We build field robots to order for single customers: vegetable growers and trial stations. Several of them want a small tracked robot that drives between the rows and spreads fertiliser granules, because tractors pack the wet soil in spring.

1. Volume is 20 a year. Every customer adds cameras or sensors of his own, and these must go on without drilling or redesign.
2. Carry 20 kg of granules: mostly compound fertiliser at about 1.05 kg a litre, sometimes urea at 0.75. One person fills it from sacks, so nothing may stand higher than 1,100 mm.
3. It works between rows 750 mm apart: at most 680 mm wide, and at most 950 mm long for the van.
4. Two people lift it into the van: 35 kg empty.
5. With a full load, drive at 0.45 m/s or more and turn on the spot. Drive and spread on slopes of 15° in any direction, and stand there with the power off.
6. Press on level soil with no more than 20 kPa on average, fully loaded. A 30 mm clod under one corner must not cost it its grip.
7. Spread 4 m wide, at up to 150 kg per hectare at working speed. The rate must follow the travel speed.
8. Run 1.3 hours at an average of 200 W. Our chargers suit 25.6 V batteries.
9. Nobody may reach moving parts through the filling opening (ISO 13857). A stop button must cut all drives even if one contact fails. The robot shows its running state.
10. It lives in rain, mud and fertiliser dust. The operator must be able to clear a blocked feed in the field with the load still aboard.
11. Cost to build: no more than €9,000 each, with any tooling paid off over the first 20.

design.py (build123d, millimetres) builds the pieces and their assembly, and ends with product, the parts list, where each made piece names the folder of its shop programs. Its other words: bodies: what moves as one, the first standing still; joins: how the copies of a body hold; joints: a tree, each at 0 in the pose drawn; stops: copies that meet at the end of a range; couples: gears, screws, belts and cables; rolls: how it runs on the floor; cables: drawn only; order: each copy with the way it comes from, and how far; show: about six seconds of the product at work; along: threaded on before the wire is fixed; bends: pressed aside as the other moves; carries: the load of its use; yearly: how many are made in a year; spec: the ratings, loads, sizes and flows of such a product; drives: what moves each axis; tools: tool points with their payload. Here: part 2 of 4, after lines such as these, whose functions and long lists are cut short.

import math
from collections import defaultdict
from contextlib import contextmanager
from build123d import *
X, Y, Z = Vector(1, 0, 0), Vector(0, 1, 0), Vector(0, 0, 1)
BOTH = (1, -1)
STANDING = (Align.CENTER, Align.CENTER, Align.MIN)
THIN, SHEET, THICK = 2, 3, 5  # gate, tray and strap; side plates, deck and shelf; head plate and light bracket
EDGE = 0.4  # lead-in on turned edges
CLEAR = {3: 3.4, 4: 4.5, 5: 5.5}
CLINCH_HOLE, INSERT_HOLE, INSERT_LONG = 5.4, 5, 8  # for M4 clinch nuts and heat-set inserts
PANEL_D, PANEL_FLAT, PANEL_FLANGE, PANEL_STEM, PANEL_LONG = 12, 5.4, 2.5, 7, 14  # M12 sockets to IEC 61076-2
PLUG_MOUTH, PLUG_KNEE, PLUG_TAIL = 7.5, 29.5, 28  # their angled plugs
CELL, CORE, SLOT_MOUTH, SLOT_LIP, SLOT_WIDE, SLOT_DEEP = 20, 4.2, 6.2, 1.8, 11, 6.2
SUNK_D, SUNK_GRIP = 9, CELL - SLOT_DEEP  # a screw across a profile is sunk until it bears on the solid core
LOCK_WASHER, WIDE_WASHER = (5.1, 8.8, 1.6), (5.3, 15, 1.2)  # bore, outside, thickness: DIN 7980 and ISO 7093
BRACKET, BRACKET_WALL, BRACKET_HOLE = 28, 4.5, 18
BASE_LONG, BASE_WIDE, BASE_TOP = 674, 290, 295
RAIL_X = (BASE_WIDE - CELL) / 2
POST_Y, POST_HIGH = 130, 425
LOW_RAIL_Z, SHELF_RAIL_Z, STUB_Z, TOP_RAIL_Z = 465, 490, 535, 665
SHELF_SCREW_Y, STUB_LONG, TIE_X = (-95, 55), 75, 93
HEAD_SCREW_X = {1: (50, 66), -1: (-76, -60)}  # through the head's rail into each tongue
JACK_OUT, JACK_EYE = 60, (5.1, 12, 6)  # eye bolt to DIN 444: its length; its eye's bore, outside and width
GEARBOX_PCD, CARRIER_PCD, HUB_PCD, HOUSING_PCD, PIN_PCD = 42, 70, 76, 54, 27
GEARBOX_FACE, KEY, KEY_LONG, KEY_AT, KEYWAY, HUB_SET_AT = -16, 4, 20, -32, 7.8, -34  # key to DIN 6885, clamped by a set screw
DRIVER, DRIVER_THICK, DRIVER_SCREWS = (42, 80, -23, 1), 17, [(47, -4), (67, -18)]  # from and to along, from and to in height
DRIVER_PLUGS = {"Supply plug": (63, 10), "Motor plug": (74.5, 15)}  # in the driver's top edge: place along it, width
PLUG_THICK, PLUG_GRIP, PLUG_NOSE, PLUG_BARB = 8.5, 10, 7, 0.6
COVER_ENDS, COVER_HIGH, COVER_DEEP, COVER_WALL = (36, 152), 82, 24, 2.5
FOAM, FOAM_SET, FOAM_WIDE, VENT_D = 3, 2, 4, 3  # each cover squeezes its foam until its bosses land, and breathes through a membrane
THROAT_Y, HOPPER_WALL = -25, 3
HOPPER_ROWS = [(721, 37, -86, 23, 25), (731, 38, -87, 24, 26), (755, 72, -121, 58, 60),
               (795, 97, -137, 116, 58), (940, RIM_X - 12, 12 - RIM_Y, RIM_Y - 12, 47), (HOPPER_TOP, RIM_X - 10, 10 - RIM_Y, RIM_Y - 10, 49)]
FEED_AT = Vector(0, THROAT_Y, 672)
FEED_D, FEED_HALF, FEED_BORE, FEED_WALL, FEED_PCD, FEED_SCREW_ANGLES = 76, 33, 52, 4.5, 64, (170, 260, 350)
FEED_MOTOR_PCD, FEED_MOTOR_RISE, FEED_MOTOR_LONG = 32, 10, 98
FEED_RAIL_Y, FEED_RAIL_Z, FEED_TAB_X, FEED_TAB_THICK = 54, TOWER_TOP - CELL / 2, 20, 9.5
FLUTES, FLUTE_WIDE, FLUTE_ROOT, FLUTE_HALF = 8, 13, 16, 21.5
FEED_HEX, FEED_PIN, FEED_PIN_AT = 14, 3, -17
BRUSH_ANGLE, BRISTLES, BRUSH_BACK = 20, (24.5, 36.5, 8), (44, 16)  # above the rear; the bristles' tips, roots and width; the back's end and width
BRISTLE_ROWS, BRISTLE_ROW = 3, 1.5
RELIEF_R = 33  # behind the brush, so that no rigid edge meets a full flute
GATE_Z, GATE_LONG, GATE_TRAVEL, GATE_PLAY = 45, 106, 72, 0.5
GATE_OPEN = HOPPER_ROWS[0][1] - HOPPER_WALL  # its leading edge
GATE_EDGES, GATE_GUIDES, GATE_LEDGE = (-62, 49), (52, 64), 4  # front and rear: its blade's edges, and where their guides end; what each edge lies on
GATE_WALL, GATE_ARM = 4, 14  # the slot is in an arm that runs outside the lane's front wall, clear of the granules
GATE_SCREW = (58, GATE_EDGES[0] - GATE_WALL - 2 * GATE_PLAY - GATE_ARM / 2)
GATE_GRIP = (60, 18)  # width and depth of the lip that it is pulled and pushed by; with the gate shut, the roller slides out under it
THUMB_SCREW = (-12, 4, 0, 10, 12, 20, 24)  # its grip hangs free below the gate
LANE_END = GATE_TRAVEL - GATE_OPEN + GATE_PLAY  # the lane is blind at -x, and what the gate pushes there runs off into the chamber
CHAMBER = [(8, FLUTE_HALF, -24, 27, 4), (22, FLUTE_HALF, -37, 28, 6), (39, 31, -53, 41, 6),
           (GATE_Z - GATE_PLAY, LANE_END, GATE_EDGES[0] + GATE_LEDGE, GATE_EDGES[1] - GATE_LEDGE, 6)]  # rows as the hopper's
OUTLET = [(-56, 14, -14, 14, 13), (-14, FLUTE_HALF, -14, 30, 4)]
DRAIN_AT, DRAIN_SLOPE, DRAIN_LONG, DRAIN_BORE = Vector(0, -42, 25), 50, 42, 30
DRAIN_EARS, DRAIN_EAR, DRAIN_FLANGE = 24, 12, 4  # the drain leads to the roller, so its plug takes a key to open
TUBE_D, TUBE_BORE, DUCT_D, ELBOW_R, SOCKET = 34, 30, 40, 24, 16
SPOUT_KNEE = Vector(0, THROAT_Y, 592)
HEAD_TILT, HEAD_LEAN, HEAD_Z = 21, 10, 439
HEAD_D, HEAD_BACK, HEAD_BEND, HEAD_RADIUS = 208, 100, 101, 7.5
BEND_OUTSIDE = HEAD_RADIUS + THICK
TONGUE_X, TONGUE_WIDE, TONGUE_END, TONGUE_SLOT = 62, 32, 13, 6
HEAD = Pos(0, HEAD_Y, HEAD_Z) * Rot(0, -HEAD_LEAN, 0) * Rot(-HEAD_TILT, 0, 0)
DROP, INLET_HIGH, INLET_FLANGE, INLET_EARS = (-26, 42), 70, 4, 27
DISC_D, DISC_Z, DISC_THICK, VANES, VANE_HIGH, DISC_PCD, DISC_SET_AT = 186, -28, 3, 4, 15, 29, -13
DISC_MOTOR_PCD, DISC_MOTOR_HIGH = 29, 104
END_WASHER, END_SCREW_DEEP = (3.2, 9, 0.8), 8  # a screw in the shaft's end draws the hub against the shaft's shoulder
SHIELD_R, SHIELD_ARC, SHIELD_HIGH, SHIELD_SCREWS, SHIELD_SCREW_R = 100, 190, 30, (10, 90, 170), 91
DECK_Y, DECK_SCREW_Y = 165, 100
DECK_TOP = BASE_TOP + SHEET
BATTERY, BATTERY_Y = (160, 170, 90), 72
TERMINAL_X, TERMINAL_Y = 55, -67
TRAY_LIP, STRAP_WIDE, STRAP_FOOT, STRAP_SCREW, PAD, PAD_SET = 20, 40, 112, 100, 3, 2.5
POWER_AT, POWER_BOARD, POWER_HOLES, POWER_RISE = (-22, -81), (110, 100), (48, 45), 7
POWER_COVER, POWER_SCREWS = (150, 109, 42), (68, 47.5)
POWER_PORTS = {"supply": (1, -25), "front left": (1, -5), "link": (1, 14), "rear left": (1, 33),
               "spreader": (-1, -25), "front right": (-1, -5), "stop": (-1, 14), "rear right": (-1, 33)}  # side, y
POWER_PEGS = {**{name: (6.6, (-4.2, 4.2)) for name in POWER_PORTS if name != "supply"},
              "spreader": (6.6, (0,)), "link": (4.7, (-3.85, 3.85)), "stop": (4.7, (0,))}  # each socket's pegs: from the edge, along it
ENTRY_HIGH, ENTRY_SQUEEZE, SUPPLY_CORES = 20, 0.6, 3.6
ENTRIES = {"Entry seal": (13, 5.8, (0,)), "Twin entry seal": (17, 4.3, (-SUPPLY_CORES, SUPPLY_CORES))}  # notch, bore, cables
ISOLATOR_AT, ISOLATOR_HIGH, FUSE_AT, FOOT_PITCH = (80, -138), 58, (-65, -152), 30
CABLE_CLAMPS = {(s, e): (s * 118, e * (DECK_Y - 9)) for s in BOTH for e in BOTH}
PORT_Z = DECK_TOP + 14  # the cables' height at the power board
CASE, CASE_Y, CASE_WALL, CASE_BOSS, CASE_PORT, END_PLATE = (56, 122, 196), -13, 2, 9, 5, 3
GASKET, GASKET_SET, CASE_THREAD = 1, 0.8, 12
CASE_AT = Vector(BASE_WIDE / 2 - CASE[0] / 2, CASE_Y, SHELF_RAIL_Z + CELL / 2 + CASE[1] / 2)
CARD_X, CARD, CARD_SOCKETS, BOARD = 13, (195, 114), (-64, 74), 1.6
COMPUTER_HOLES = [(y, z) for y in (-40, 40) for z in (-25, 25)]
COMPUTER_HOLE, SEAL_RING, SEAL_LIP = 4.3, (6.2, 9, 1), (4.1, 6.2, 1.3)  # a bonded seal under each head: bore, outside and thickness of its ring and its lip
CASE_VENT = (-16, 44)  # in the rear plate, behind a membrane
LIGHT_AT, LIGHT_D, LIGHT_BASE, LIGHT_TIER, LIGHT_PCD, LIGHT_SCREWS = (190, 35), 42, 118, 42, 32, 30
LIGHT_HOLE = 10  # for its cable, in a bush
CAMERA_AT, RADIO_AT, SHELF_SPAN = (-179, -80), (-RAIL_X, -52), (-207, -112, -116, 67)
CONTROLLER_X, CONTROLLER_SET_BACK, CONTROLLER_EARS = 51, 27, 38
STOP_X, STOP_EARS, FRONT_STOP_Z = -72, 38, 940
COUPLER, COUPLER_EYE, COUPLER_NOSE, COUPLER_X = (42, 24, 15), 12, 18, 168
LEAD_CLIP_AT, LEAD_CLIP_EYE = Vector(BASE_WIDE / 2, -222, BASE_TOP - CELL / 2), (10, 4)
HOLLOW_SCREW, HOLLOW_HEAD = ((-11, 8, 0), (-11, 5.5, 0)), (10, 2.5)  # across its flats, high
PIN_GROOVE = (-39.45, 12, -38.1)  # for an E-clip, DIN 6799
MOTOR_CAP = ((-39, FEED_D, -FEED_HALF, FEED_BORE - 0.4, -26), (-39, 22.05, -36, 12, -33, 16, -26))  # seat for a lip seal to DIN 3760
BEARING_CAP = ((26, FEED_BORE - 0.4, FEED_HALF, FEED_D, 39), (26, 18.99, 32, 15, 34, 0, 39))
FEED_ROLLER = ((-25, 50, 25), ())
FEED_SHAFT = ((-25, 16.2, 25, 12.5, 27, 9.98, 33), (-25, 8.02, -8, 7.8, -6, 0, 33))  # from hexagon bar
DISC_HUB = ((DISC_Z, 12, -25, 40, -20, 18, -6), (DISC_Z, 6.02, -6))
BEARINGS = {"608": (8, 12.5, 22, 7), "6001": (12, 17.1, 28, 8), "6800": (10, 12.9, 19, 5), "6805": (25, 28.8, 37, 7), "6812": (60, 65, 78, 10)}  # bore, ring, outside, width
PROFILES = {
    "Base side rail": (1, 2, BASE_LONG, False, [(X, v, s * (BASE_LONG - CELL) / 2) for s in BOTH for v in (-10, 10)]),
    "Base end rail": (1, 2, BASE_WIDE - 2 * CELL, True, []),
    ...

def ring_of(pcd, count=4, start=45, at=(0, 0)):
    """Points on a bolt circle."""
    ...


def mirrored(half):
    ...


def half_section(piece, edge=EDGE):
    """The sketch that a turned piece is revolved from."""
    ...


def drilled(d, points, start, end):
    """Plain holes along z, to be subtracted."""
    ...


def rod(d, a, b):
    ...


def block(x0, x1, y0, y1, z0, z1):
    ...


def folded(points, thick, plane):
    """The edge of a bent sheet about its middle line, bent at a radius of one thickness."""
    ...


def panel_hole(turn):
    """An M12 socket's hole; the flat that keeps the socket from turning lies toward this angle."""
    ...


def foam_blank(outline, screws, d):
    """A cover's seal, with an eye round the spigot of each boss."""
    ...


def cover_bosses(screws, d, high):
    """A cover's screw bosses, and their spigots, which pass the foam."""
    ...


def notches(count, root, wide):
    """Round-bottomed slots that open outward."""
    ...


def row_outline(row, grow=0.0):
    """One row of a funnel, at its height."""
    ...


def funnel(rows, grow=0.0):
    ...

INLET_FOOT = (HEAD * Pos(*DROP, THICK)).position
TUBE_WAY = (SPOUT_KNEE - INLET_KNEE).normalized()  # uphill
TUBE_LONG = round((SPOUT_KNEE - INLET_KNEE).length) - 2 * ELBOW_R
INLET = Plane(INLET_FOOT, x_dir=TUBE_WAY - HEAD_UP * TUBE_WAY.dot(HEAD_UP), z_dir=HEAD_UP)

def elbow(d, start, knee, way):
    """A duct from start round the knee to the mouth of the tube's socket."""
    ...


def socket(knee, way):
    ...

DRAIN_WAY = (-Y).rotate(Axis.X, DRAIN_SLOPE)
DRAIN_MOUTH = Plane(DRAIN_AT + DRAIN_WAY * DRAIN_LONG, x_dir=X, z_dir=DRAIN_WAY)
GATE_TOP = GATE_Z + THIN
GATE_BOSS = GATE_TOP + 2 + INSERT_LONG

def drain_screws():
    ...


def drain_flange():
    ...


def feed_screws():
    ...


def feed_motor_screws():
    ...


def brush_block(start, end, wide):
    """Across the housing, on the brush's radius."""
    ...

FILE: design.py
def make_feeder_housing():
    knee, (neck_z, neck_x, neck_front, neck_rear, neck_r) = SPOUT_KNEE - FEED_AT, HOPPER_ROWS[1]
    neck, collar = (GATE_TOP, neck_x, neck_front - THROAT_Y, neck_rear - THROAT_Y, neck_r), neck_z - 1 - FEED_AT.Z - GATE_TOP
    back, under = FEED_RAIL_Y - CELL / 2 - THROAT_Y, FEED_RAIL_Z - CELL / 2 - FEED_AT.Z
    low, high, side = GATE_Z - 6, GATE_TOP + 3.5, LANE_END + FEED_WALL + 0.5
    front, rear, (screw_x, screw_y) = GATE_EDGES[0] - GATE_PLAY, GATE_EDGES[1] + GATE_PLAY, GATE_SCREW
    (_, roots, bristles), (brush_end, brush_wide) = BRISTLES, BRUSH_BACK
    with BuildPart() as part:
        add([rod(FEED_D, X * -FEED_HALF, X * FEED_HALF), funnel(CHAMBER, FEED_WALL), funnel(OUTLET, FEED_WALL), brush_block(0, brush_end + 3.5, brush_wide + 7)])
        add([elbow(DUCT_D, Z * (OUTLET[0][0] + 3), knee, -TUBE_WAY), rod(DRAIN_BORE + 6, DRAIN_AT, DRAIN_MOUTH.origin)])
        extrude(DRAIN_MOUTH * drain_flange(), -INSERT_LONG - 3)
        # the gate's frame and guides, the boss over its arm, and the collar round the hopper's neck
        add([block(-side, side, front - GATE_WALL, back, low, high), block(0, GATE_GUIDES[0], front - GATE_WALL, front + 6, low, high), block(0, GATE_GUIDES[1], rear - 6, back, low, high)])
        add(block(side - 3, screw_x + GATE_ARM / 2, screw_y - GATE_ARM / 2, front + 6, GATE_TOP, GATE_BOSS))
        extrude(row_outline(neck, FEED_WALL), collar)
        # the tab under the rail, on three ribs
        add([block(-32, 32, back - 4, back + CELL, under - FEED_TAB_THICK, under), block(-32, 32, back - 4, back, under, low)])
        add([block(x - 2, x + 2, 10, back - 1, under - FEED_TAB_THICK, low) for x in (-30, 0, 30)])
        add([rod(FEED_D + 1, X * s * FEED_HALF, X * s * side) for s in BOTH], mode=Mode.SUBTRACT)
        # the granules' way
        extrude(row_outline(neck, 1.5), collar, mode=Mode.SUBTRACT)
        add([block(-LANE_END, GATE_GUIDES[1], front, rear, GATE_Z - GATE_PLAY, GATE_TOP), funnel(CHAMBER), rod(FEED_BORE, X * -FEED_HALF, X * FEED_HALF)], mode=Mode.SUBTRACT)
        add([brush_block(0, roots, bristles + 1), brush_block(roots - 0.2, brush_end + 0.2, brush_wide + 0.4)], mode=Mode.SUBTRACT)
        with BuildSketch(Plane.YZ):
            Circle(RELIEF_R)
            Polygon((0, 0), (0, -FEED_D), (FEED_D, -FEED_D), ring_of(2 * FEED_D, 1, BRUSH_ANGLE)[0], align=None, mode=Mode.INTERSECT)
        extrude(amount=FLUTE_HALF, both=True, mode=Mode.SUBTRACT)
        add([funnel(OUTLET), elbow(TUBE_BORE, Z * (OUTLET[0][0] + 1), knee, -TUBE_WAY), socket(knee, -TUBE_WAY)], mode=Mode.SUBTRACT)
        add(rod(DRAIN_BORE, DRAIN_AT - DRAIN_WAY * 9, DRAIN_MOUTH.origin), mode=Mode.SUBTRACT)
        # screws
        add([rod(INSERT_HOLE, (s * FEED_HALF, *p), (s * (FEED_HALF - INSERT_LONG - 0.5), *p)) for s in BOTH for p in feed_screws()], mode=Mode.SUBTRACT)
        add([DRAIN_MOUTH * hole for hole in drilled(INSERT_HOLE, drain_screws(), -INSERT_LONG - 0.5, 0)], mode=Mode.SUBTRACT)
        add(drilled(CLEAR[4], [GATE_SCREW], GATE_TOP, GATE_BOSS) + drilled(INSERT_HOLE, [GATE_SCREW], GATE_BOSS - INSERT_LONG, GATE_BOSS), mode=Mode.SUBTRACT)
        add(drilled(CLEAR[5], [(s * FEED_TAB_X, back + CELL / 2) for s in BOTH], under - FEED_TAB_THICK, under), mode=Mode.SUBTRACT)
    return part.part


GATE_MIDDLE, GRIP_X = sum(GATE_EDGES) / 2, GATE_LONG + 2 * THIN
GRIP_LINE = [(GATE_LONG, THIN / 2), (GRIP_X, THIN / 2), (GRIP_X, -GATE_GRIP[1])]


def gate_blank(grip=0.0):
    """x runs from its leading edge; the slot's ends are its stops. grip: how long its lip is before it is folded."""
    (front, rear), (screw_x, screw_y) = GATE_EDGES, GATE_SCREW
    arm, root = screw_y + GATE_ARM / 2, GATE_GUIDES[0] + LANE_END + GATE_PLAY
    with BuildSketch() as blank:
        Polygon((0, rear), (0, front), (root, front), (root, arm), (0, arm), (0, arm - GATE_ARM), (GATE_LONG, arm - GATE_ARM), (GATE_LONG, rear), align=None)
        fillet(blank.vertices(), 1.5)
        with Locations((screw_x - GATE_OPEN + GATE_TRAVEL / 2, screw_y)):
            SlotOverall(GATE_TRAVEL + THUMB_SCREW[1], CLEAR[4], mode=Mode.SUBTRACT)
        if grip:
            with Locations((GATE_LONG, GATE_MIDDLE)):
                Rectangle(grip, GATE_GRIP[0], align=(Align.MIN, Align.CENTER))
            fillet(blank.vertices().group_by(Axis.X)[-1], 5)
    return blank.sketch


def make_gate():
    with BuildPart() as part:
        extrude(gate_blank(), THIN)
        extrude(folded(GRIP_LINE, THIN, Plane.XZ.offset(-GATE_MIDDLE)), GATE_GRIP[0] / 2, both=True)
        fillet(part.edges().filter_by(Axis.X).group_by(Axis.Z)[0], 5)
    return part.part


def make_drain_plug():
    with BuildPart() as part:
        revolve(half_section(((-14, DRAIN_BORE - 0.6, 0), (-14, DRAIN_BORE - 5, 0)), 0.6), Axis.Z)
        extrude(drain_flange(), DRAIN_FLANGE)
        Box(24, 3, 14, align=STANDING)
        add(drilled(CLEAR[4], drain_screws(), 0, DRAIN_FLANGE), mode=Mode.SUBTRACT)
    return part.part


def make_motor_cap():
    with BuildPart() as part:
        revolve(half_section(MOTOR_CAP), Axis.Z)
        add(drilled(CLEAR[4], feed_screws(), MOTOR_CAP[0][0], -FEED_HALF), mode=Mode.SUBTRACT)
        with Locations(*[(*p, MOTOR_CAP[0][-1]) for p in feed_motor_screws()]):
            CounterSinkHole(CLEAR[4] / 2, 4.5, counter_sink_angle=90)
    return part.part


def make_bearing_cap():
    with BuildPart() as part:
        revolve(half_section(BEARING_CAP), Axis.Z)
        add(drilled(CLEAR[4], feed_screws(), FEED_HALF, BEARING_CAP[0][-1]), mode=Mode.SUBTRACT)
    return part.part


def make_feed_shaft():
    with BuildPart() as part:
        revolve(half_section(FEED_SHAFT), Axis.Z)
        with BuildSketch():
            RegularPolygon(FEED_HEX / 2, 6, major_radius=False)
        extrude(amount=FEED_D, both=True, mode=Mode.INTERSECT)
        add(rod(FEED_PIN - 0.03, (0, -FEED_HEX, FEED_PIN_AT), (0, FEED_HEX, FEED_PIN_AT)), mode=Mode.SUBTRACT)
    return part.part


def make_metering_roller():
    """Both ends are closed; it slides off its hexagon for cleaning."""
    with BuildPart() as part:
        revolve(half_section(FEED_ROLLER), Axis.Z)
        extrude(notches(FLUTES, FLUTE_ROOT, FLUTE_WIDE), FLUTE_HALF, both=True, mode=Mode.SUBTRACT)
        with BuildSketch():
            RegularPolygon(FEED_HEX / 2 + 0.15, 6, major_radius=False)
        extrude(amount=FEED_D, both=True, mode=Mode.SUBTRACT)
        chamfer([edge for edge in part.edges().filter_by(GeomType.LINE) if abs(edge.center().Z) > FLUTE_HALF + 1 and math.hypot(edge.center().X, edge.center().Y) < FEED_HEX], 0.6)
    return part.part


def make_feed_tube():
    with BuildPart() as part:
        Cylinder(TUBE_D / 2, TUBE_LONG, align=STANDING)
        Cylinder(TUBE_BORE / 2, TUBE_LONG, align=STANDING, mode=Mode.SUBTRACT)
    return part.part


# ---------------------------------------------------------------- spreading head

def tongue_screws(s):
    """Where a tongue's two screws leave the front of the head's rail."""
    return [Vector(x, -POST_Y - CELL / 2, LOW_RAIL_Z) for x in HEAD_SCREW_X[s]]


def tongue_slots(s):
    """A tongue's two slots, from the middle of its bend's end; their heights differ by the head's lean."""
    return [tuple(Plane(HEAD * tongue_frame(s)).to_local_coords(p))[:2] for p in tongue_screws(s)]


def tongue_long(s):
    return tongue_slots(s)[0][1] + TONGUE_END


def tongue_frame(s):
    """On the tongue's back at the end of its bend: y up the tongue, z toward the front."""
    return Pos(s * TONGUE_X, HEAD_BEND, BEND_OUTSIDE) * Rot(90 + HEAD_TILT, 0, 0) * Pos(0, 0, -BEND_OUTSIDE)


def inlet_screws():
    return [tuple((HEAD.inverse() * INLET.location * Pos(0, s * INLET_EARS)).position)[:2] for s in BOTH]


def shield_screws():
    return [ring_of(2 * SHIELD_SCREW_R, 1, a)[0] for a in SHIELD_SCREWS]


def head_blank(tongues):
    """The head plate's flat part, with the tongues' roots out to y = tongues."""
    with BuildSketch() as blank:
        Circle(HEAD_D / 2)
        Rectangle(2 * TONGUE_X + TONGUE_WIDE, HEAD_D, align=(Align.CENTER, Align.MIN))
        with Locations((0, HEAD_BACK)):
            Rectangle(HEAD_D, HEAD_D, align=(Align.CENTER, Align.MIN), mode=Mode.SUBTRACT)
        for s in BOTH:
            with Locations((s * TONGUE_X, 0)):
                Rectangle(TONGUE_WIDE, tongues[s], align=(Align.CENTER, Align.MIN))
        for d, points in ((18, [(0, 0)]), (TUBE_BORE + 1, [DROP]), (CLEAR[4], ring_of(DISC_MOTOR_PCD, 2, 0) + shield_screws())):
            with Locations(*points):
                Circle(d / 2, mode=Mode.SUBTRACT)
    return blank.sketch


def make_head_plate():
    with BuildPart() as part:
        extrude(head_blank({s: HEAD_BEND for s in BOTH}), THICK)
        for s in BOTH:
            with BuildSketch(Plane((s * TONGUE_X, HEAD_BEND, THICK / 2), x_dir=X, z_dir=Y)):
                Rectangle(TONGUE_WIDE, THICK)
            revolve(axis=Axis((0, HEAD_BEND, BEND_OUTSIDE), X), revolution_arc=90 + HEAD_TILT)
            with BuildSketch(Plane(tongue_frame(s))):
                Rectangle(TONGUE_WIDE, tongue_long(s), align=(Align.CENTER, Align.MIN))
                with Locations(*tongue_slots(s)):
                    SlotCenterToCenter(TONGUE_SLOT, CLEAR[5], rotation=90, mode=Mode.SUBTRACT)
            extrude(amount=THICK)
        add(drilled(4, inlet_screws(), 0, THICK), mode=Mode.SUBTRACT)
    return part.part


def make_head_inlet():
    knee, way = Z * INLET_HIGH, INLET.to_local_coords(INLET_FOOT + TUBE_WAY)
    with BuildPart() as part:
        with BuildSketch():
            Circle(DUCT_D / 2 + 1)
            SlotCenterToCenter(2 * INLET_EARS, 11, rotation=90)
        extrude(amount=INLET_FLANGE)
        add(elbow(DUCT_D, Z, knee, way))
        add([elbow(TUBE_BORE, -Z, knee, way), socket(knee, way)], mode=Mode.SUBTRACT)
        add(drilled(CLEAR[4], [(0, s * INLET_EARS) for s in BOTH], 0, INLET_FLANGE), mode=Mode.SUBTRACT)
    return part.part


def make_disc():
    with BuildPart() as part:
        Cylinder(DISC_D / 2, DISC_THICK, align=STANDING)
        with BuildSketch(Plane.XY.offset(DISC_THICK)):
            with PolarLocations(0, VANES):
                SlotArc(RadiusArc((24, 0), (88, 16), -130, mode=Mode.PRIVATE), 3)
        extrude(amount=VANE_HIGH)
        add(drilled(DISC_HUB[0][1] + 0.3, [(0, 0)], 0, DISC_THICK) + drilled(CLEAR[4], ring_of(DISC_PCD, 3, 60), 0, DISC_THICK), mode=Mode.SUBTRACT)
    return part.part


def make_disc_hub():
    with BuildPart() as part:
        revolve(half_section(DISC_HUB), Axis.Z)
        add(drilled(4, ring_of(DISC_PCD, 3, 60), DISC_HUB[0][2], DISC_HUB[0][4]), mode=Mode.SUBTRACT)
        add(rod(4, (0, 0, DISC_SET_AT), (10, 0, DISC_SET_AT)), mode=Mode.SUBTRACT)
    return part.part


def make_shield():
    with BuildPart() as part:
        with BuildSketch(Plane.XZ.rotated((0, 0, 90 - SHIELD_ARC / 2))):
            lip, inside = SHIELD_SCREW_R - 7, SHIELD_R - 3
            Polygon((lip, 0), (lip, -3), (inside, -3), (inside, -SHIELD_HIGH), (SHIELD_R, -SHIELD_HIGH), (SHIELD_R, 0), align=None)
        revolve(axis=Axis.Z, revolution_arc=SHIELD_ARC)
        add(drilled(CLEAR[4], shield_screws(), -3, 0), mode=Mode.SUBTRACT)
    return part.part


# ---------------------------------------------------------------- deck and boxes

def power_holes():
    return [(s * POWER_HOLES[0], e * POWER_HOLES[1]) for s in BOTH for e in BOTH]


def power_screws():
    """One in each corner of the cover."""
    return [(s * POWER_SCREWS[0], e * POWER_SCREWS[1]) for s in BOTH for e in BOTH]


def on_deck(at, points):
    return [(at[0] + x, at[1] + y) for x, y in points]


def deck_units():
    """The screws that hold isolator, fuse and cable clamps from below."""
    return [*ring_of(FOOT_PITCH, 2, 0, ISOLATOR_AT), *ring_of(FOOT_PITCH, 2, 0, FUSE_AT), *CABLE_CLAMPS.values()]


def deck_screws():
    return [(s * RAIL_X, e * DECK_SCREW_Y) for s in BOTH for e in BOTH]


def strap_screws():
    return [(s * STRAP_SCREW, BATTERY_Y) for s in BOTH]


def deck_blank():
    with BuildSketch() as blank:
        RectangleRounded(BASE_WIDE, 2 * POST_Y - CELL - 2, 3)
        RectangleRounded(BASE_WIDE - 2 * CELL - 2, 2 * DECK_Y, 5)
        with Locations((0, BATTERY_Y)):
            RectangleRounded(BATTERY[0] - 30, BATTERY[1] - 40, 10, mode=Mode.SUBTRACT)  # under the tray
        for d, points in ((CLEAR[5], deck_screws() + strap_screws()), (CLEAR[4], deck_units())):
            with Locations(*points):
                Circle(d / 2, mode=Mode.SUBTRACT)
    return blank.sketch


def make_deck():
    with BuildPart() as part:
        extrude(deck_blank(), SHEET)
        add(drilled(4.2, on_deck(POWER_AT, power_holes()), 0, SHEET) + drilled(CLINCH_HOLE, on_deck(POWER_AT, power_screws()), 0, SHEET), mode=Mode.SUBTRACT)
    return part.part


TRAY_Y = BATTERY[1] / 2 + 0.5 + THIN / 2
TRAY_LINE = [(-TRAY_Y, TRAY_LIP), (-TRAY_Y, THIN / 2), (TRAY_Y, THIN / 2), (TRAY_Y, TRAY_LIP)]
STRAP_X = BATTERY[0] / 2 + 0.5 + THIN / 2
STRAP_LINE = mirrored([(STRAP_FOOT, THIN / 2), (STRAP_X, THIN / 2), (STRAP_X, BATTERY[2] + PAD_SET + THIN / 2)])


def make_battery_tray():
    with BuildPart() as part:
        extrude(folded(TRAY_LINE, THIN, Plane.YZ), BATTERY[0] / 2, both=True)
        Box(2 * STRAP_FOOT, STRAP_WIDE, THIN, align=STANDING)
        add(drilled(CLEAR[5], [(s * STRAP_SCREW, 0) for s in BOTH], 0, THIN), mode=Mode.SUBTRACT)
    return part.part


def make_battery_strap():
    with BuildPart() as part:
        extrude(folded(STRAP_LINE, THIN, Plane.XZ), STRAP_WIDE / 2, both=True)
        add(drilled(CLEAR[5], [(s * STRAP_SCREW, 0) for s in BOTH], 0, THIN), mode=Mode.SUBTRACT)
    return part.part


def pad_blank():
    with BuildSketch() as blank:
        RectangleRounded(BATTERY[0] - 20, STRAP_WIDE - 4, 3)
    return blank.sketch


def make_battery_pad():
    with BuildPart() as part:
        extrude(pad_blank(), PAD)
    return part.part


def make_power_board():
    with BuildPart() as part:
        Box(*POWER_BOARD, BOARD, align=STANDING)
        pegs = [(side * (POWER_BOARD[0] / 2 - inset), y + v) for name, (inset, along) in POWER_PEGS.items() for side, y in [POWER_PORTS[name]] for v in along]
        add(drilled(3.2, power_holes(), 0, BOARD) + drilled(3, pegs, 0, BOARD), mode=Mode.SUBTRACT)
    return part.part


def power_outline(inset=0):
    with BuildSketch() as outline:
        RectangleRounded(POWER_COVER[0] - 2 * inset, POWER_COVER[1] - 2 * inset, max(4 - inset, 1))
    return outline.sketch


def entry_of(port):
    return "Twin entry seal" if port == "supply" else "Entry seal"


def entry_place(port):
    """In the middle of the cover's wall, at its foot."""
    side, y = POWER_PORTS[port]
    return Pos(side * (POWER_COVER[0] - COVER_WALL) / 2, y)


def entry_arch(piece, grow=0.0):
    with BuildSketch(Plane.YZ) as arch:
        SlotOverall(2 * (ENTRY_HIGH + grow), ENTRIES[piece][0] + 2 * grow, rotation=90)
        split(bisect_by=Plane.XZ, keep=Keep.BOTTOM)
    return arch.sketch


def make_power_cover():
    high = POWER_COVER[2]
    with BuildPart() as part:
        extrude(power_outline(), high)
        fillet(part.edges().group_by(Axis.Z)[-1], 2)
        extrude(power_outline(COVER_WALL), high - COVER_WALL, mode=Mode.SUBTRACT)
        add(cover_bosses(power_screws(), 4, high))
        for port in POWER_PORTS:
            extrude(entry_place(port) * entry_arch(entry_of(port)), COVER_WALL, both=True, mode=Mode.SUBTRACT)
        add(drilled(CLEAR[4], power_screws(), -FOAM_SET, high), mode=Mode.SUBTRACT)
        add(rod(VENT_D, (0, 0, high / 2), (0, POWER_COVER[1], high / 2)), mode=Mode.SUBTRACT)
    return part.part


def power_gasket_blank():
    return foam_blank(power_outline, power_screws(), 4)


def make_power_gasket():
    with BuildPart() as part:
        extrude(power_gasket_blank(), FOAM)
    return part.part


def case_ports():
    return [(s * (CASE[0] / 2 - CASE_PORT), e * (CASE[1] / 2 - CASE_PORT)) for s in BOTH for e in BOTH]


def case_section():
    """Outline and hollow of the stock enclosure: grooved sides, screw ports, card slots."""
    w, h = CASE[0] / 2, CASE[1] / 2
    boss, wall, card = h - CASE_BOSS, h - CASE_WALL, CARD[1] / 2 + 0.3
    side = [(w - 2, -h), (w, 2 - h), *[p for z in (-38, 38) for p in ((w, z - 1.5), (w - 0.8, z), (w, z + 1.5))], (w, h - 2), (w - 2, h)]
    slot = [(CARD_X + 1.1, boss), (CARD_X + 1.1, card), (CARD_X - 1.1, card), (CARD_X - 1.1, h - 7), (CARD_X - 3.5, h - 7), (CARD_X - 3.5, wall)]
    top = [(w - CASE_WALL, boss), *slot, (CASE_BOSS - w, wall), (CASE_BOSS - w, boss), (CASE_WALL - w, boss)]
    return mirrored(side), top + [(u, -v) for u, v in top[::-1]]


def case_floor_screws():
    return [Vector(RAIL_X - CASE_AT.X, -CASE[1] / 2, CASE_Y - y) for y in SHELF_SCREW_Y]


def make_control_case():
    """z runs toward the front, y up."""
    (outline, hollow), half = case_section(), CASE[2] / 2
    with BuildPart() as part:
        with BuildSketch():
            Polygon(*outline, align=None)
            Polygon(*hollow, align=None, mode=Mode.SUBTRACT)
            with Locations(*case_ports()):
                Circle(1.65, mode=Mode.SUBTRACT)
        extrude(amount=half, both=True)
        for s in BOTH:
            add(drilled(4, case_ports(), s * half, s * (half - CASE_THREAD)), mode=Mode.SUBTRACT)
        add([rod(5, at, at + Y * CASE_BOSS) for at in case_floor_screws()], mode=Mode.SUBTRACT)
        add([rod(COMPUTER_HOLE, (-CASE[0] / 2, z, y), (4 - CASE[0] / 2, z, y)) for y, z in COMPUTER_HOLES], mode=Mode.SUBTRACT)
    return part.part


def end_plate_blank(sockets=()):
    with BuildSketch() as blank:
        RectangleRounded(CASE[0], CASE[1], 3)
        with Locations(*case_ports()):
            Circle(CLEAR[4] / 2, mode=Mode.SUBTRACT)
        for at in sockets:
            add(Pos(*at) * panel_hole(180), mode=Mode.SUBTRACT)
        if sockets:
            with Locations(CASE_VENT):
                Circle(VENT_D / 2, mode=Mode.SUBTRACT)
    return blank.sketch


def make_end_plate(sockets=()):
    with BuildPart() as part:
        extrude(end_plate_blank(sockets), END_PLATE)
    return part.part


def case_gasket_blank():
    with BuildSketch() as blank:
        add(end_plate_blank())
        RectangleRounded(CASE[0] - 8, CASE[1] - 2 * CASE_BOSS - 2, 3, mode=Mode.SUBTRACT)
    return blank.sketch


def make_case_gasket():
    with BuildPart() as part:
        extrude(case_gasket_blank(), GASKET)
    return part.part


def make_control_board():
    with BuildPart() as part:
        Box(*CARD, BOARD, align=STANDING)
    return part.part


def light_screws():
    return [(BASE_WIDE / 2 + CELL / 2, LIGHT_AT[1] + s * LIGHT_SCREWS) for s in BOTH]


def light_bracket_blank():
    (x, y), start = LIGHT_AT, BASE_WIDE / 2 + 1
    with BuildSketch() as blank:
        Polygon((start, y - 40), (start + 18, y - 40), (x + 25, y - 24), (x + 25, y + 24), (start + 18, y + 40), (start, y + 40), align=None)
        fillet(blank.vertices(), 5)
        for d, points in ((CLEAR[5], light_screws()), (CLEAR[4], ring_of(LIGHT_PCD, 3, 0, LIGHT_AT)), (LIGHT_HOLE, [LIGHT_AT])):
            with Locations(*points):
                Circle(d / 2, mode=Mode.SUBTRACT)
    return blank.sketch


def shelf_blank():
    x0, x1, y0, y1 = SHELF_SPAN
    with BuildSketch() as blank:
        Polygon((x0, y0), (x1, y0), (x1, y1), (-BASE_WIDE / 2, y1), (x0, -30), align=None)
        fillet(blank.vertices(), 5)
        with Locations(*on_deck(CAMERA_AT, ring_of(FOOT_PITCH, 2, 90))):
            Circle(CLEAR[4] / 2, mode=Mode.SUBTRACT)
        with Locations(*[(-RAIL_X, y) for y in SHELF_SCREW_Y]):
            Circle(CLEAR[5] / 2, mode=Mode.SUBTRACT)
    return blank.sketch


def radio_screws():
    return on_deck(RADIO_AT, ring_of(52, 2, 90))


def make_light_bracket():
    with BuildPart() as part:
        extrude(light_bracket_blank(), THICK)
    return part.part


def make_camera_shelf():
    with BuildPart() as part:
        extrude(shelf_blank(), SHEET)
        add(drilled(3, radio_screws(), 0, SHEET), mode=Mode.SUBTRACT)
    return part.part


# ---------------------------------------------------------------- bought parts

def make_screw(standard, d, long):
    tip = [(0, -long), (0.38 * d, -long), (d / 2, 0.12 * d - long)]
    head = {"ISO7380": [(d / 2, 0), (0.95 * d, 0), (0.95 * d, 0.08 * d), (0.86 * d, 0.22 * d), (0.38 * d, 0.55 * d), (0, 0.55 * d)],
            "ISO4762": [(d / 2, 0), (0.75 * d + 0.5, 0), (0.75 * d + 0.5, d), (0, d)],
            "ISO10642": [(d / 2, -0.62 * d), (1.12 * d, 0), (0, 0)]}.get(standard, [(d / 2, 0), (0, 0)])
    with BuildPart() as part:
        with BuildSketch(Plane.XZ):
            Polygon(*tip, *head, align=None)
        revolve(axis=Axis.Z)
        with BuildSketch(Plane.XY.offset(head[-1][1])):
            RegularPolygon({"ISO4762": 0.4, "ISO4026": 0.25}.get(standard, 0.3) * d, 6, major_radius=False)
        extrude(amount=-0.4 * d, mode=Mode.SUBTRACT)
    return part.part


def make_lock_nut(d):
    across, hexagon, high = {4: (7, 3.8, 5), 5: (8, 4.7, 6.2)}[d]
    with BuildPart() as part:
        with BuildSketch():
            RegularPolygon(across / 2, 6, major_radius=False)
        extrude(amount=hexagon)
        Cylinder(across / 2 - 0.4, high, align=STANDING)
        Cylinder(d / 2, high, align=STANDING, mode=Mode.SUBTRACT)
    return part.part


def make_nut(d, across, high):
    with BuildPart() as part:
        with BuildSketch():
            RegularPolygon(across / 2, 6, major_radius=False)
            Circle(d / 2, mode=Mode.SUBTRACT)
        extrude(amount=high)
    return part.part


def make_round(outside, inside=(), edge=0.0):
    """Bought round parts, from their diameters."""
    with BuildPart() as part:
        revolve(half_section((outside, inside), edge), Axis.Z)
    return part.part


def make_washer(bore, outside, thick):
    return make_round((0, outside, thick), (0, bore, thick))


def make_insert():
    return make_round((-INSERT_LONG, INSERT_HOLE, 0), (-INSERT_LONG, 4, 0))


def make_buffer(d, high):
    return make_round((-7, 4, 0, d, high), edge=0.5)


def make_o_ring(bore, cord):
    with BuildPart() as part:
        Torus((bore + cord) / 2, cord / 2)
    return part.part


def make_bearing_ring(size, outer):
    bore, ring, outside, wide = BEARINGS[size]
    return make_round((0, outside, wide), (0, ring + 0.1, wide), 0.3) if outer else make_round((0, ring, wide), (0, bore, wide), 0.3)


def make_e_clip():
    with BuildPart() as part:
        with BuildSketch():
            Circle(11.5)
            Circle(PIN_GROOVE[1] / 2, mode=Mode.SUBTRACT)
            Polygon((0, -5.2), (12, -5.2), (12, 5.2), (0, 5.2), align=None, mode=Mode.SUBTRACT)
        extrude(amount=1.3)
    return part.part


def make_panel_socket():
    """It comes through its plate from inside; z = 0 is the plate's inner face, and its flat lies toward +x."""
    end = -PANEL_FLANGE - PANEL_STEM
    with BuildPart() as part:
        revolve(half_section(((end, 10, -PANEL_FLANGE, 16, 0, PANEL_D, PANEL_LONG), (end, 0, PANEL_LONG - 8, 8, PANEL_LONG))), Axis.Z)
        add(block(PANEL_FLAT, PANEL_D, -PANEL_D, PANEL_D, 0, PANEL_LONG), mode=Mode.SUBTRACT)
    return part.part


def make_angled_plug():
    """About its socket's origin; the cable leaves toward +x."""
    end = PLUG_KNEE + 7
    with BuildPart() as part:
        revolve(half_section(((PLUG_MOUTH, 15, 20, 14, end), (PLUG_MOUTH, PANEL_D, PANEL_LONG, 0, end)), 0.6), Axis.Z)
        add(rod(11, (0, 0, PLUG_KNEE), (PLUG_TAIL, 0, PLUG_KNEE)))
    return part.part


def make_entry_seal(piece):
    """It is slit, and closes round its cable; the slit isn't drawn."""
    _, bore, cores = ENTRIES[piece]
    high, lip = PORT_Z - DECK_TOP - FOAM_SET, 1.5
    with BuildPart() as part:
        extrude(entry_arch(piece, ENTRY_SQUEEZE), COVER_WALL, both=True)
        for x in (COVER_WALL / 2, -COVER_WALL / 2 - lip):
            extrude(Pos(x, 0) * entry_arch(piece, lip), lip, dir=X)
        add([rod(bore, (-5, y, high), (5, y, high)) for y in cores], mode=Mode.SUBTRACT)
    return part.part


def make_key():
    with BuildPart() as part:
        with Locations((3.5, 0, KEY_AT)):
            Box(KEY, KEY, KEY_LONG, align=(Align.MIN, Align.CENTER, Align.CENTER))
    return part.part


def make_track_gearbox():
    with BuildPart() as part:
        revolve(half_section(((-19, 32, GEARBOX_FACE, 52, 22), (-19, 12.06, -4.2, 44, 4.2, 8, 22))), Axis.Z)
        add(drilled(4, ring_of(GEARBOX_PCD), GEARBOX_FACE, GEARBOX_FACE + 9), mode=Mode.SUBTRACT)
    return part.part

def make_track_output():
    with BuildPart() as part:
        revolve(half_section(((-43, 12, -4, 42, 4), (-43, 0, -2, 6.6, 4))), Axis.Z)
        add(make_key(), mode=Mode.SUBTRACT)
    return part.part


def driver_socket(name):
    """The mouth of a socket in the driver's top edge."""
    return Plane((DRIVER_PLUGS[name][0], DRIVER[3], 0), x_dir=-X, z_dir=Y).location


def make_driver():
    """It lies on either face, so that one layout serves left and right."""
    half, wall = DRIVER_THICK / 2, PLUG_THICK / 2 - 0.7
    with BuildPart() as part:
        add(block(*DRIVER, -half, half))
        fillet(part.edges().filter_by(Axis.Z), 1.5)
        add(drilled(CLEAR[3], DRIVER_SCREWS, -half, half), mode=Mode.SUBTRACT)
        for name, (_, wide) in DRIVER_PLUGS.items():
            pocket = [block(-wall, wall, 0.9 - wide / 2, wide / 2 - 0.9, -PLUG_NOSE - 0.2, 0), block(0, wall + PLUG_BARB, -1.7, 1.7, -PLUG_NOSE - 0.2, 2.1 - PLUG_NOSE)]
            add([driver_socket(name) * room for room in pocket], mode=Mode.SUBTRACT)
    return part.part


def make_driver_plug(name):
    """About its socket's mouth; its latch lies toward +x."""
    half, side = DRIVER_PLUGS[name][1] / 2, PLUG_THICK / 2 - 0.8
    with BuildPart() as part:  # its contacts and their keyed sleeves aren't drawn
        Box(PLUG_THICK, 2 * half, PLUG_GRIP, align=STANDING)
        add(block(-side, side, 1 - half, half - 1, -PLUG_NOSE, 0))
        chamfer(part.edges().group_by(Axis.Z)[0], EDGE)
        add(block(side - 1.8, PLUG_THICK, -2, 2, -PLUG_NOSE, PLUG_GRIP - 2), mode=Mode.SUBTRACT)
        with BuildSketch(Plane.XZ):
            Polygon((side - 0.9, -PLUG_NOSE), (side, -PLUG_NOSE), (side + PLUG_BARB, 1.5 - PLUG_NOSE), (side + PLUG_BARB, 2 - PLUG_NOSE), (side, 2 - PLUG_NOSE),
                    (side, PLUG_GRIP), (side - 0.9, PLUG_GRIP), align=None)
        extrude(amount=1.5, both=True)
    return part.part


def make_hollow_screw():
    across, high = HOLLOW_HEAD
    with BuildPart() as part:
        with BuildSketch():
            RegularPolygon(across / 2, 6, major_radius=False, rotation=30)
        extrude(amount=high)
        add(drilled(HOLLOW_SCREW[0][1], [(0, 0)], HOLLOW_SCREW[0][0], 0))
        add(drilled(HOLLOW_SCREW[1][1], [(0, 0)], HOLLOW_SCREW[0][0], high), mode=Mode.SUBTRACT)
        chamfer(part.edges().filter_by(GeomType.CIRCLE).group_by(Axis.Z)[-1], 1)
    return part.part


def make_jack_bolt():
    """About the middle of its eye; the shank lies along +x."""
    bore, outside, wide = JACK_EYE
    with BuildPart() as part:
        Cylinder(outside / 2, wide)
        chamfer(part.edges().filter_by(GeomType.CIRCLE), EDGE)
        add(rod(5, (0, 0, 0), X * JACK_OUT))
        Cylinder(bore / 2, wide, mode=Mode.SUBTRACT)
    return part.part


def make_disc_motor():
    high = DISC_MOTOR_HIGH
    with BuildPart() as part:
        revolve(half_section(((-2, 17.5, 0, 44, 92, 34, high), (-2, 8.06, 12, 31, 72, 0, high)), 0.8), Axis.Z)
        add(drilled(4, ring_of(DISC_MOTOR_PCD, 2, 0), 0, 9), mode=Mode.SUBTRACT)
    return part.part


DISC_SHAFT_END = DISC_Z - THICK + 0.5


def make_disc_motor_shaft():
    """Its rotor and shaft; the flat lies toward +x."""
    shoulder = DISC_HUB[0][-1] - THICK
    with BuildPart() as part:
        revolve(half_section(((DISC_SHAFT_END, 6, shoulder, 8, 12.2, 30, 71.8), ()), 0.2), Axis.Z)
        add([block(2.5, 6, -5, 5, DISC_SHAFT_END, shoulder - 2), rod(3, Z * DISC_SHAFT_END, Z * (DISC_SHAFT_END + END_SCREW_DEEP))], mode=Mode.SUBTRACT)
    return part.part


def make_feed_motor():
    """About its shaft, which lies off the middle of its gearbox."""
    with BuildPart() as part:
        add(Pos(0, FEED_MOTOR_RISE) * make_round((0, 46, 36, 43, 40, 46, 86, 42, FEED_MOTOR_LONG), edge=0.8))
        add(drilled(22, [(0, 0)], -2, 0))
        add(drilled(8.06, [(0, 0)], -2, 12) + drilled(21, [(0, 0)], 12, 32) + drilled(4, feed_motor_screws(), 0, 9), mode=Mode.SUBTRACT)
    return part.part


def make_feed_motor_shaft():
    pin = MOTOR_CAP[0][0] - FEED_PIN_AT
    with BuildPart() as part:
        revolve(half_section(((-30, 8, 12.2, 20, 31.8), ())), Axis.Z)
        add(rod(FEED_PIN + 0.02, (0, -5, pin), (0, 5, pin)), mode=Mode.SUBTRACT)
    return part.part


def make_brush_back():
    """About the roller's axis, on +x."""
    (_, roots, _), (end, back) = BRISTLES, BRUSH_BACK
    with BuildPart() as part:
        add(block(roots, end, -back / 2, back / 2, 0.2 - FEED_HALF, FEED_HALF - 0.2))
    return part.part


def make_bristles():
    """One row of the brush."""
    (tips, roots, _), half = BRISTLES, FEED_ROLLER[0][-1]
    with BuildPart() as part:
        add(block(tips, roots, -BRISTLE_ROW / 2, BRISTLE_ROW / 2, -half, half))  # its tufts are drawn as one leaf
    return part.part


def make_unit(size, round_edge, threads=(), ears=(), ear_hole=0.0):
    """A bought case that stands on z = 0, with tapped holes underneath or with ears."""
    with BuildPart() as part:
        Box(*size, align=STANDING)
        fillet(part.edges().filter_by(Axis.Z) + part.edges().group_by(Axis.Z)[-1], round_edge)
        if ears:
            with BuildSketch():
                SlotCenterPoint((Vector(ears[0]) + Vector(ears[1])) / 2, ears[0], 13)
            extrude(amount=SHEET)
            add(drilled(ear_hole, ears, 0, SHEET), mode=Mode.SUBTRACT)
        if threads:
            add(drilled(4, threads, 0, 9), mode=Mode.SUBTRACT)
    return part.part


def make_battery():
    with BuildPart() as part:
        Box(*BATTERY, align=STANDING)
        fillet(part.edges(), 5)
        add(drilled(14, [(s * TERMINAL_X, TERMINAL_Y) for s in BOTH], BATTERY[2] - 1, BATTERY[2] + 10))
    return part.part


def make_isolator():
    with BuildPart() as part:
        add(make_unit((46, 40, ISOLATOR_HIGH), 5, ring_of(FOOT_PITCH, 2, 0)))
        add(drilled(24, [(0, 0)], ISOLATOR_HIGH, ISOLATOR_HIGH + 12))
        add(drilled(10, [(0, 0)], ISOLATOR_HIGH, ISOLATOR_HIGH + 12), mode=Mode.SUBTRACT)
    return part.part


def make_isolator_key():
    with BuildPart() as part:
        add(drilled(9.9, [(0, 0)], ISOLATOR_HIGH, ISOLATOR_HIGH + 26))
        with BuildSketch(Plane.XZ):
            with Locations((0, ISOLATOR_HIGH + 34)):
                RectangleRounded(28, 20, 5)
        extrude(amount=5.5, both=True)
    return part.part


def make_controller():
    with BuildPart() as part:
        add(make_unit((58, 70, 116), 8, ears=ring_of(2 * CONTROLLER_EARS, 2, 0, (0, -CONTROLLER_SET_BACK)), ear_hole=CLEAR[5]))
        add(drilled(6, [(s * 17, e * 22) for s in BOTH for e in BOTH], 115, 118.5))
        add([rod(5, (s * 16, -34, z), (s * 16, -36.5, z)) for s in BOTH for z in (19, 103)])  # screw heads on its lid and sides
        add([rod(5, (-30.5, y, z), (30.5, y, z)) for y, z in ((15, 35), (3, 25))])
        with BuildSketch(Plane.XZ.offset(22)):  # the joint of its lid
            with Locations((0, 64)):
                Rectangle(70, 118)
                RectangleRounded(56, 102, 7, mode=Mode.SUBTRACT)
        extrude(amount=1, mode=Mode.SUBTRACT)
    return part.part


def make_camera():
    with BuildPart() as part:
        add(make_unit((52, 92, 36), 9, ring_of(FOOT_PITCH, 2, 90)))
        add(rod(18, (0, -40, 17), (0, -50, 17)))
        add(rod(13, (0, -48, 17), (0, -50, 17)), mode=Mode.SUBTRACT)
    return part.part


def make_computer():
    with BuildPart() as part:
        add(make_unit((100, 70, 14), 3, COMPUTER_HOLES))
        add([block(-46, 46, y - 1, y + 1, 13, 20) for y in range(-28, 29, 8)])
    return part.part


def make_plug(angled):
    """A cable coupler with one screw through it; the cable goes straight through, or round a corner."""
    long, high, thick = COUPLER
    with BuildPart() as part:
        Box(long, high, thick)
        fillet(part.edges().filter_by(Axis.Z), 4)
        add([rod(14, (-COUPLER_EYE, 0, 0), end) for end in ((-COUPLER_EYE, -COUPLER_NOSE, 0), (-COUPLER_EYE - COUPLER_NOSE, 0, 0) if angled else (-COUPLER_EYE, COUPLER_NOSE, 0))])
        add(drilled(CLEAR[5], [(6, 0)], -thick, thick), mode=Mode.SUBTRACT)
    return part.part


def make_cable_clamp():
    high = PORT_Z - DECK_TOP
    with BuildPart() as part:
        add(make_unit((11, 11, high + 5.5), 2, [(0, 0)]))
        add(rod(6, (0, -6, high), (0, 6, high)), mode=Mode.SUBTRACT)
    return part.part


def make_lead_clip():
    y, z = LEAD_CLIP_EYE
    with BuildPart() as part:
        add([block(-5.5, 5.5, -5.5, y, 0, SHEET), rod(2 * z - 0.2, (-5.5, y, z), (5.5, y, z))])
        add([rod(4, (-6, y, z), (6, y, z)), *drilled(CLEAR[5], [(0, 0)], 0, SHEET)], mode=Mode.SUBTRACT)
    return part.part


def make_charge_plug():
    with BuildPart() as part:
        with BuildSketch():
            Polygon((-8, -4), (5.5, -4), (8, -1.5), (8, 1.5), (5.5, 4), (-8, 4), align=None)
        extrude(amount=-24)
        add(drilled(4, [(s * 3.6, 0) for s in BOTH], -24, -17) + drilled(4, [(0, 0)], -12, 0), mode=Mode.SUBTRACT)
    return part.part


def make_light_base():
    with BuildPart() as part:
        revolve(half_section(((0, 46, 9, 18, 70, LIGHT_D, LIGHT_BASE), (0, 10, 6, 0, LIGHT_BASE)), 1.5), Axis.Z)
        add(drilled(4, ring_of(LIGHT_PCD, 3, 0), 0, 9), mode=Mode.SUBTRACT)
    return part.part


def make_stop_box():
    with BuildPart() as part:
        add(make_unit((58, 58, 44), 5, ears=ring_of(2 * STOP_EARS, 2, 0), ear_hole=CLEAR[5]))
        add(drilled(22, [(0, 0)], 30, 44), mode=Mode.SUBTRACT)
    return part.part


# ---------------------------------------------------------------- where everything goes, in the order of assembly

# Threads in metal take medium thread locker, which also seals the holes that lead under a cover; it isn't drawn
places, bodies, slot_nuts, slot_ways = defaultdict(list), defaultdict(list, chassis=[]), defaultdict(list), {}
joins, joints, couples, stops, bends, drives, wheels, cables = [], [], [], [], [], [], [], []
order = []
open_groups = [order]


def at(origin, z=Z, x=None):
    """A place whose z and x point these ways."""
    return Plane(Vector(origin), x_dir=x, z_dir=z).location


def copy(piece, place, body="chassis"):
    places[piece].append(place)
    bodies[body].append(name := f"{piece}-{len(places[piece])}")
    return name


def put(names, way=Z, travel=40, **more):
    """One step: these copies come in from that way."""
    steps = open_groups[-1]
    steps.append({"put": [names] if isinstance(names, str) else names, **({"from": way, "travel": travel, **more} if steps else {})})
    return names


@contextmanager
def group(name, way=Z, travel=40, **more):
    """What is put inside is built aside, and then comes in as one."""
    open_groups.append(steps := [])
    yield
    open_groups.pop()
    open_groups[-1].append({"group": name, "steps": steps})
    put("@" + name, way, travel, **more)


def screws(piece, points, way, body="chassis", side=None):
    """side: the move that brings them into a corner."""
    long = int(piece.rpartition("x")[2])
    return put([copy(piece, at(p, way), body) for p in points], way, long + 8, **({"path": [way * (long + 15), side]} if side else {}))


def profile(piece, middle, along, way, travel=40, x=None, body="chassis"):
    """A profile comes in with its T-nuts already in their slots."""
    name = copy(piece, at(middle, along, x or (Y if abs(along.X) > 0.5 else X)), body)
    with group(name.replace("-", " ").lower(), way, travel):
        put(name)
        put(slot_nuts[name], along, PROFILES[piece][2] + 10)
    slot_ways[name] = along, body
    return name


def t_nuts(host, points, out):
    along, body = slot_ways[host]
    slot_nuts[host] += [copy("T-nut", at(p, out, along), body) for p in points]
    return body


def slot_screws(host, points, out, grip=SHEET, side=None, plastic=False):
    """M5 screws through what lies on a profile's face, into T-nuts at these points of the face; plastic takes a wide washer."""
    body = t_nuts(host, points, out)
    if plastic:
        put([copy("Wide washer", at(Vector(p) + out * grip, out), body) for p in points], out, 10)
        grip += WIDE_WASHER[2]
    long = max(size for size in (8, 10, 12, 16, 20) if size < grip + SLOT_DEEP - 0.5)
    return screws(f"Button screw M5x{long}", [Vector(p) + out * grip for p in points], out, body, side)


def sunk_screws(points, out, long=25, host=None):
    """M5 screws on lock washers, sunk in a profile that meets the next piece at these points; host: the profile that holds their T-nuts."""
    if host:
        t_nuts(host, points, out)
    put([copy("Lock washer", at(Vector(p) + out * SUNK_GRIP, out)) for p in points], out, 30)
    put([copy(f"Cap screw M5x{20 if host else long}", at(Vector(p) + out * (SUNK_GRIP + LOCK_WASHER[2]), out)) for p in points], out, 55)


def bracket(corner, first, second, a, b):
    """A corner bracket whose legs run along a on the first profile and along b on the second."""
    corner = Vector(corner)
    put(copy("Corner bracket", at(corner, a.cross(b), a)), a + b, 30)
    outward = a.cross(b) * math.copysign(80, a.cross(b).dot(corner))
    slot_screws(first, [corner + a * BRACKET_HOLE], b, BRACKET_WALL, outward)
    slot_screws(second, [corner + b * BRACKET_HOLE], a, BRACKET_WALL, outward)


def end_caps(host, piece, middle, half):
    for e in BOTH:
        joins.append([put(copy(piece, at(middle + Y * e * half, Y * e, X)), Y * e, 15), host, "press"])


def bearing(size, place, way, travel, inner, outer):
    """inner and outer: the body of each ring."""
    return put([copy(f"Bearing {size} {ring} ring", place, body) for ring, body in (("inner", inner), ("outer", outer))], way, travel)


def vent(cover, point, way, body="chassis"):
    """A membrane over a cover's vent hole, on its inside."""
    joins.append([put(copy("Vent patch", at(point, way), body), way, 8), cover, "glue"])


def hinge(name, on, moves, point, axis, **more):
    joints.append({"name": name, "type": "hinge", "on": on, "moves": moves, "at": point, "axis": axis, **more})


def cable(d, finish, *corners, moves=None, first=0):
    """A cable that rounds each corner at 3.4 diameters or more; from corner number first on, it lies on the body that moves."""
    points = [Vector(p) for p in corners]
    on = [moves if moves and k >= first else "chassis" for k in range(len(points))]
    ways = [(b - a).normalized() for a, b in zip(points, points[1:])]
    lengths = [(b - a).length for a, b in zip(points, points[1:])]
    least = [0, *[3.4 * d * math.tan(math.radians(a.get_angle(b)) / 2) for a, b in zip(ways, ways[1:])], 0]
    spare = [long - a - b for long, a, b in zip(lengths, least, least[1:])]
    through = [[on[0], points[0], ways[0]]]
    for k, (before, after) in enumerate(zip(ways, ways[1:]), 1):
        cut = least[k] + 0.4 * min(spare[k - 1], spare[k])
        through += [[on[k], points[k] - before * cut, before], [on[k], points[k] + after * cut, after]]
    cables.append({"d": d, "finish": finish, "through": through + [[on[-1], points[-1], ways[-1]]]})


def loom(cores, across, *corners, **more):
    """Loose cores side by side along one way. Each has its size, its colour and its place in the bundle at the start: across."""
    ways = [(b - a).normalized() for a, b in zip(corners, corners[1:])]
    for d, finish, u, v in cores:
        points = [corners[0] + across * u + ways[0].cross(across) * v]
        for corner, before, after in zip(corners[1:], ways, ways[1:] + ways[-1:]):
            mitre = before + after
            points.append(points[-1] + before * ((corner - points[-1]).dot(mitre) / before.dot(mitre)))
        cable(d, finish, *points, **more)
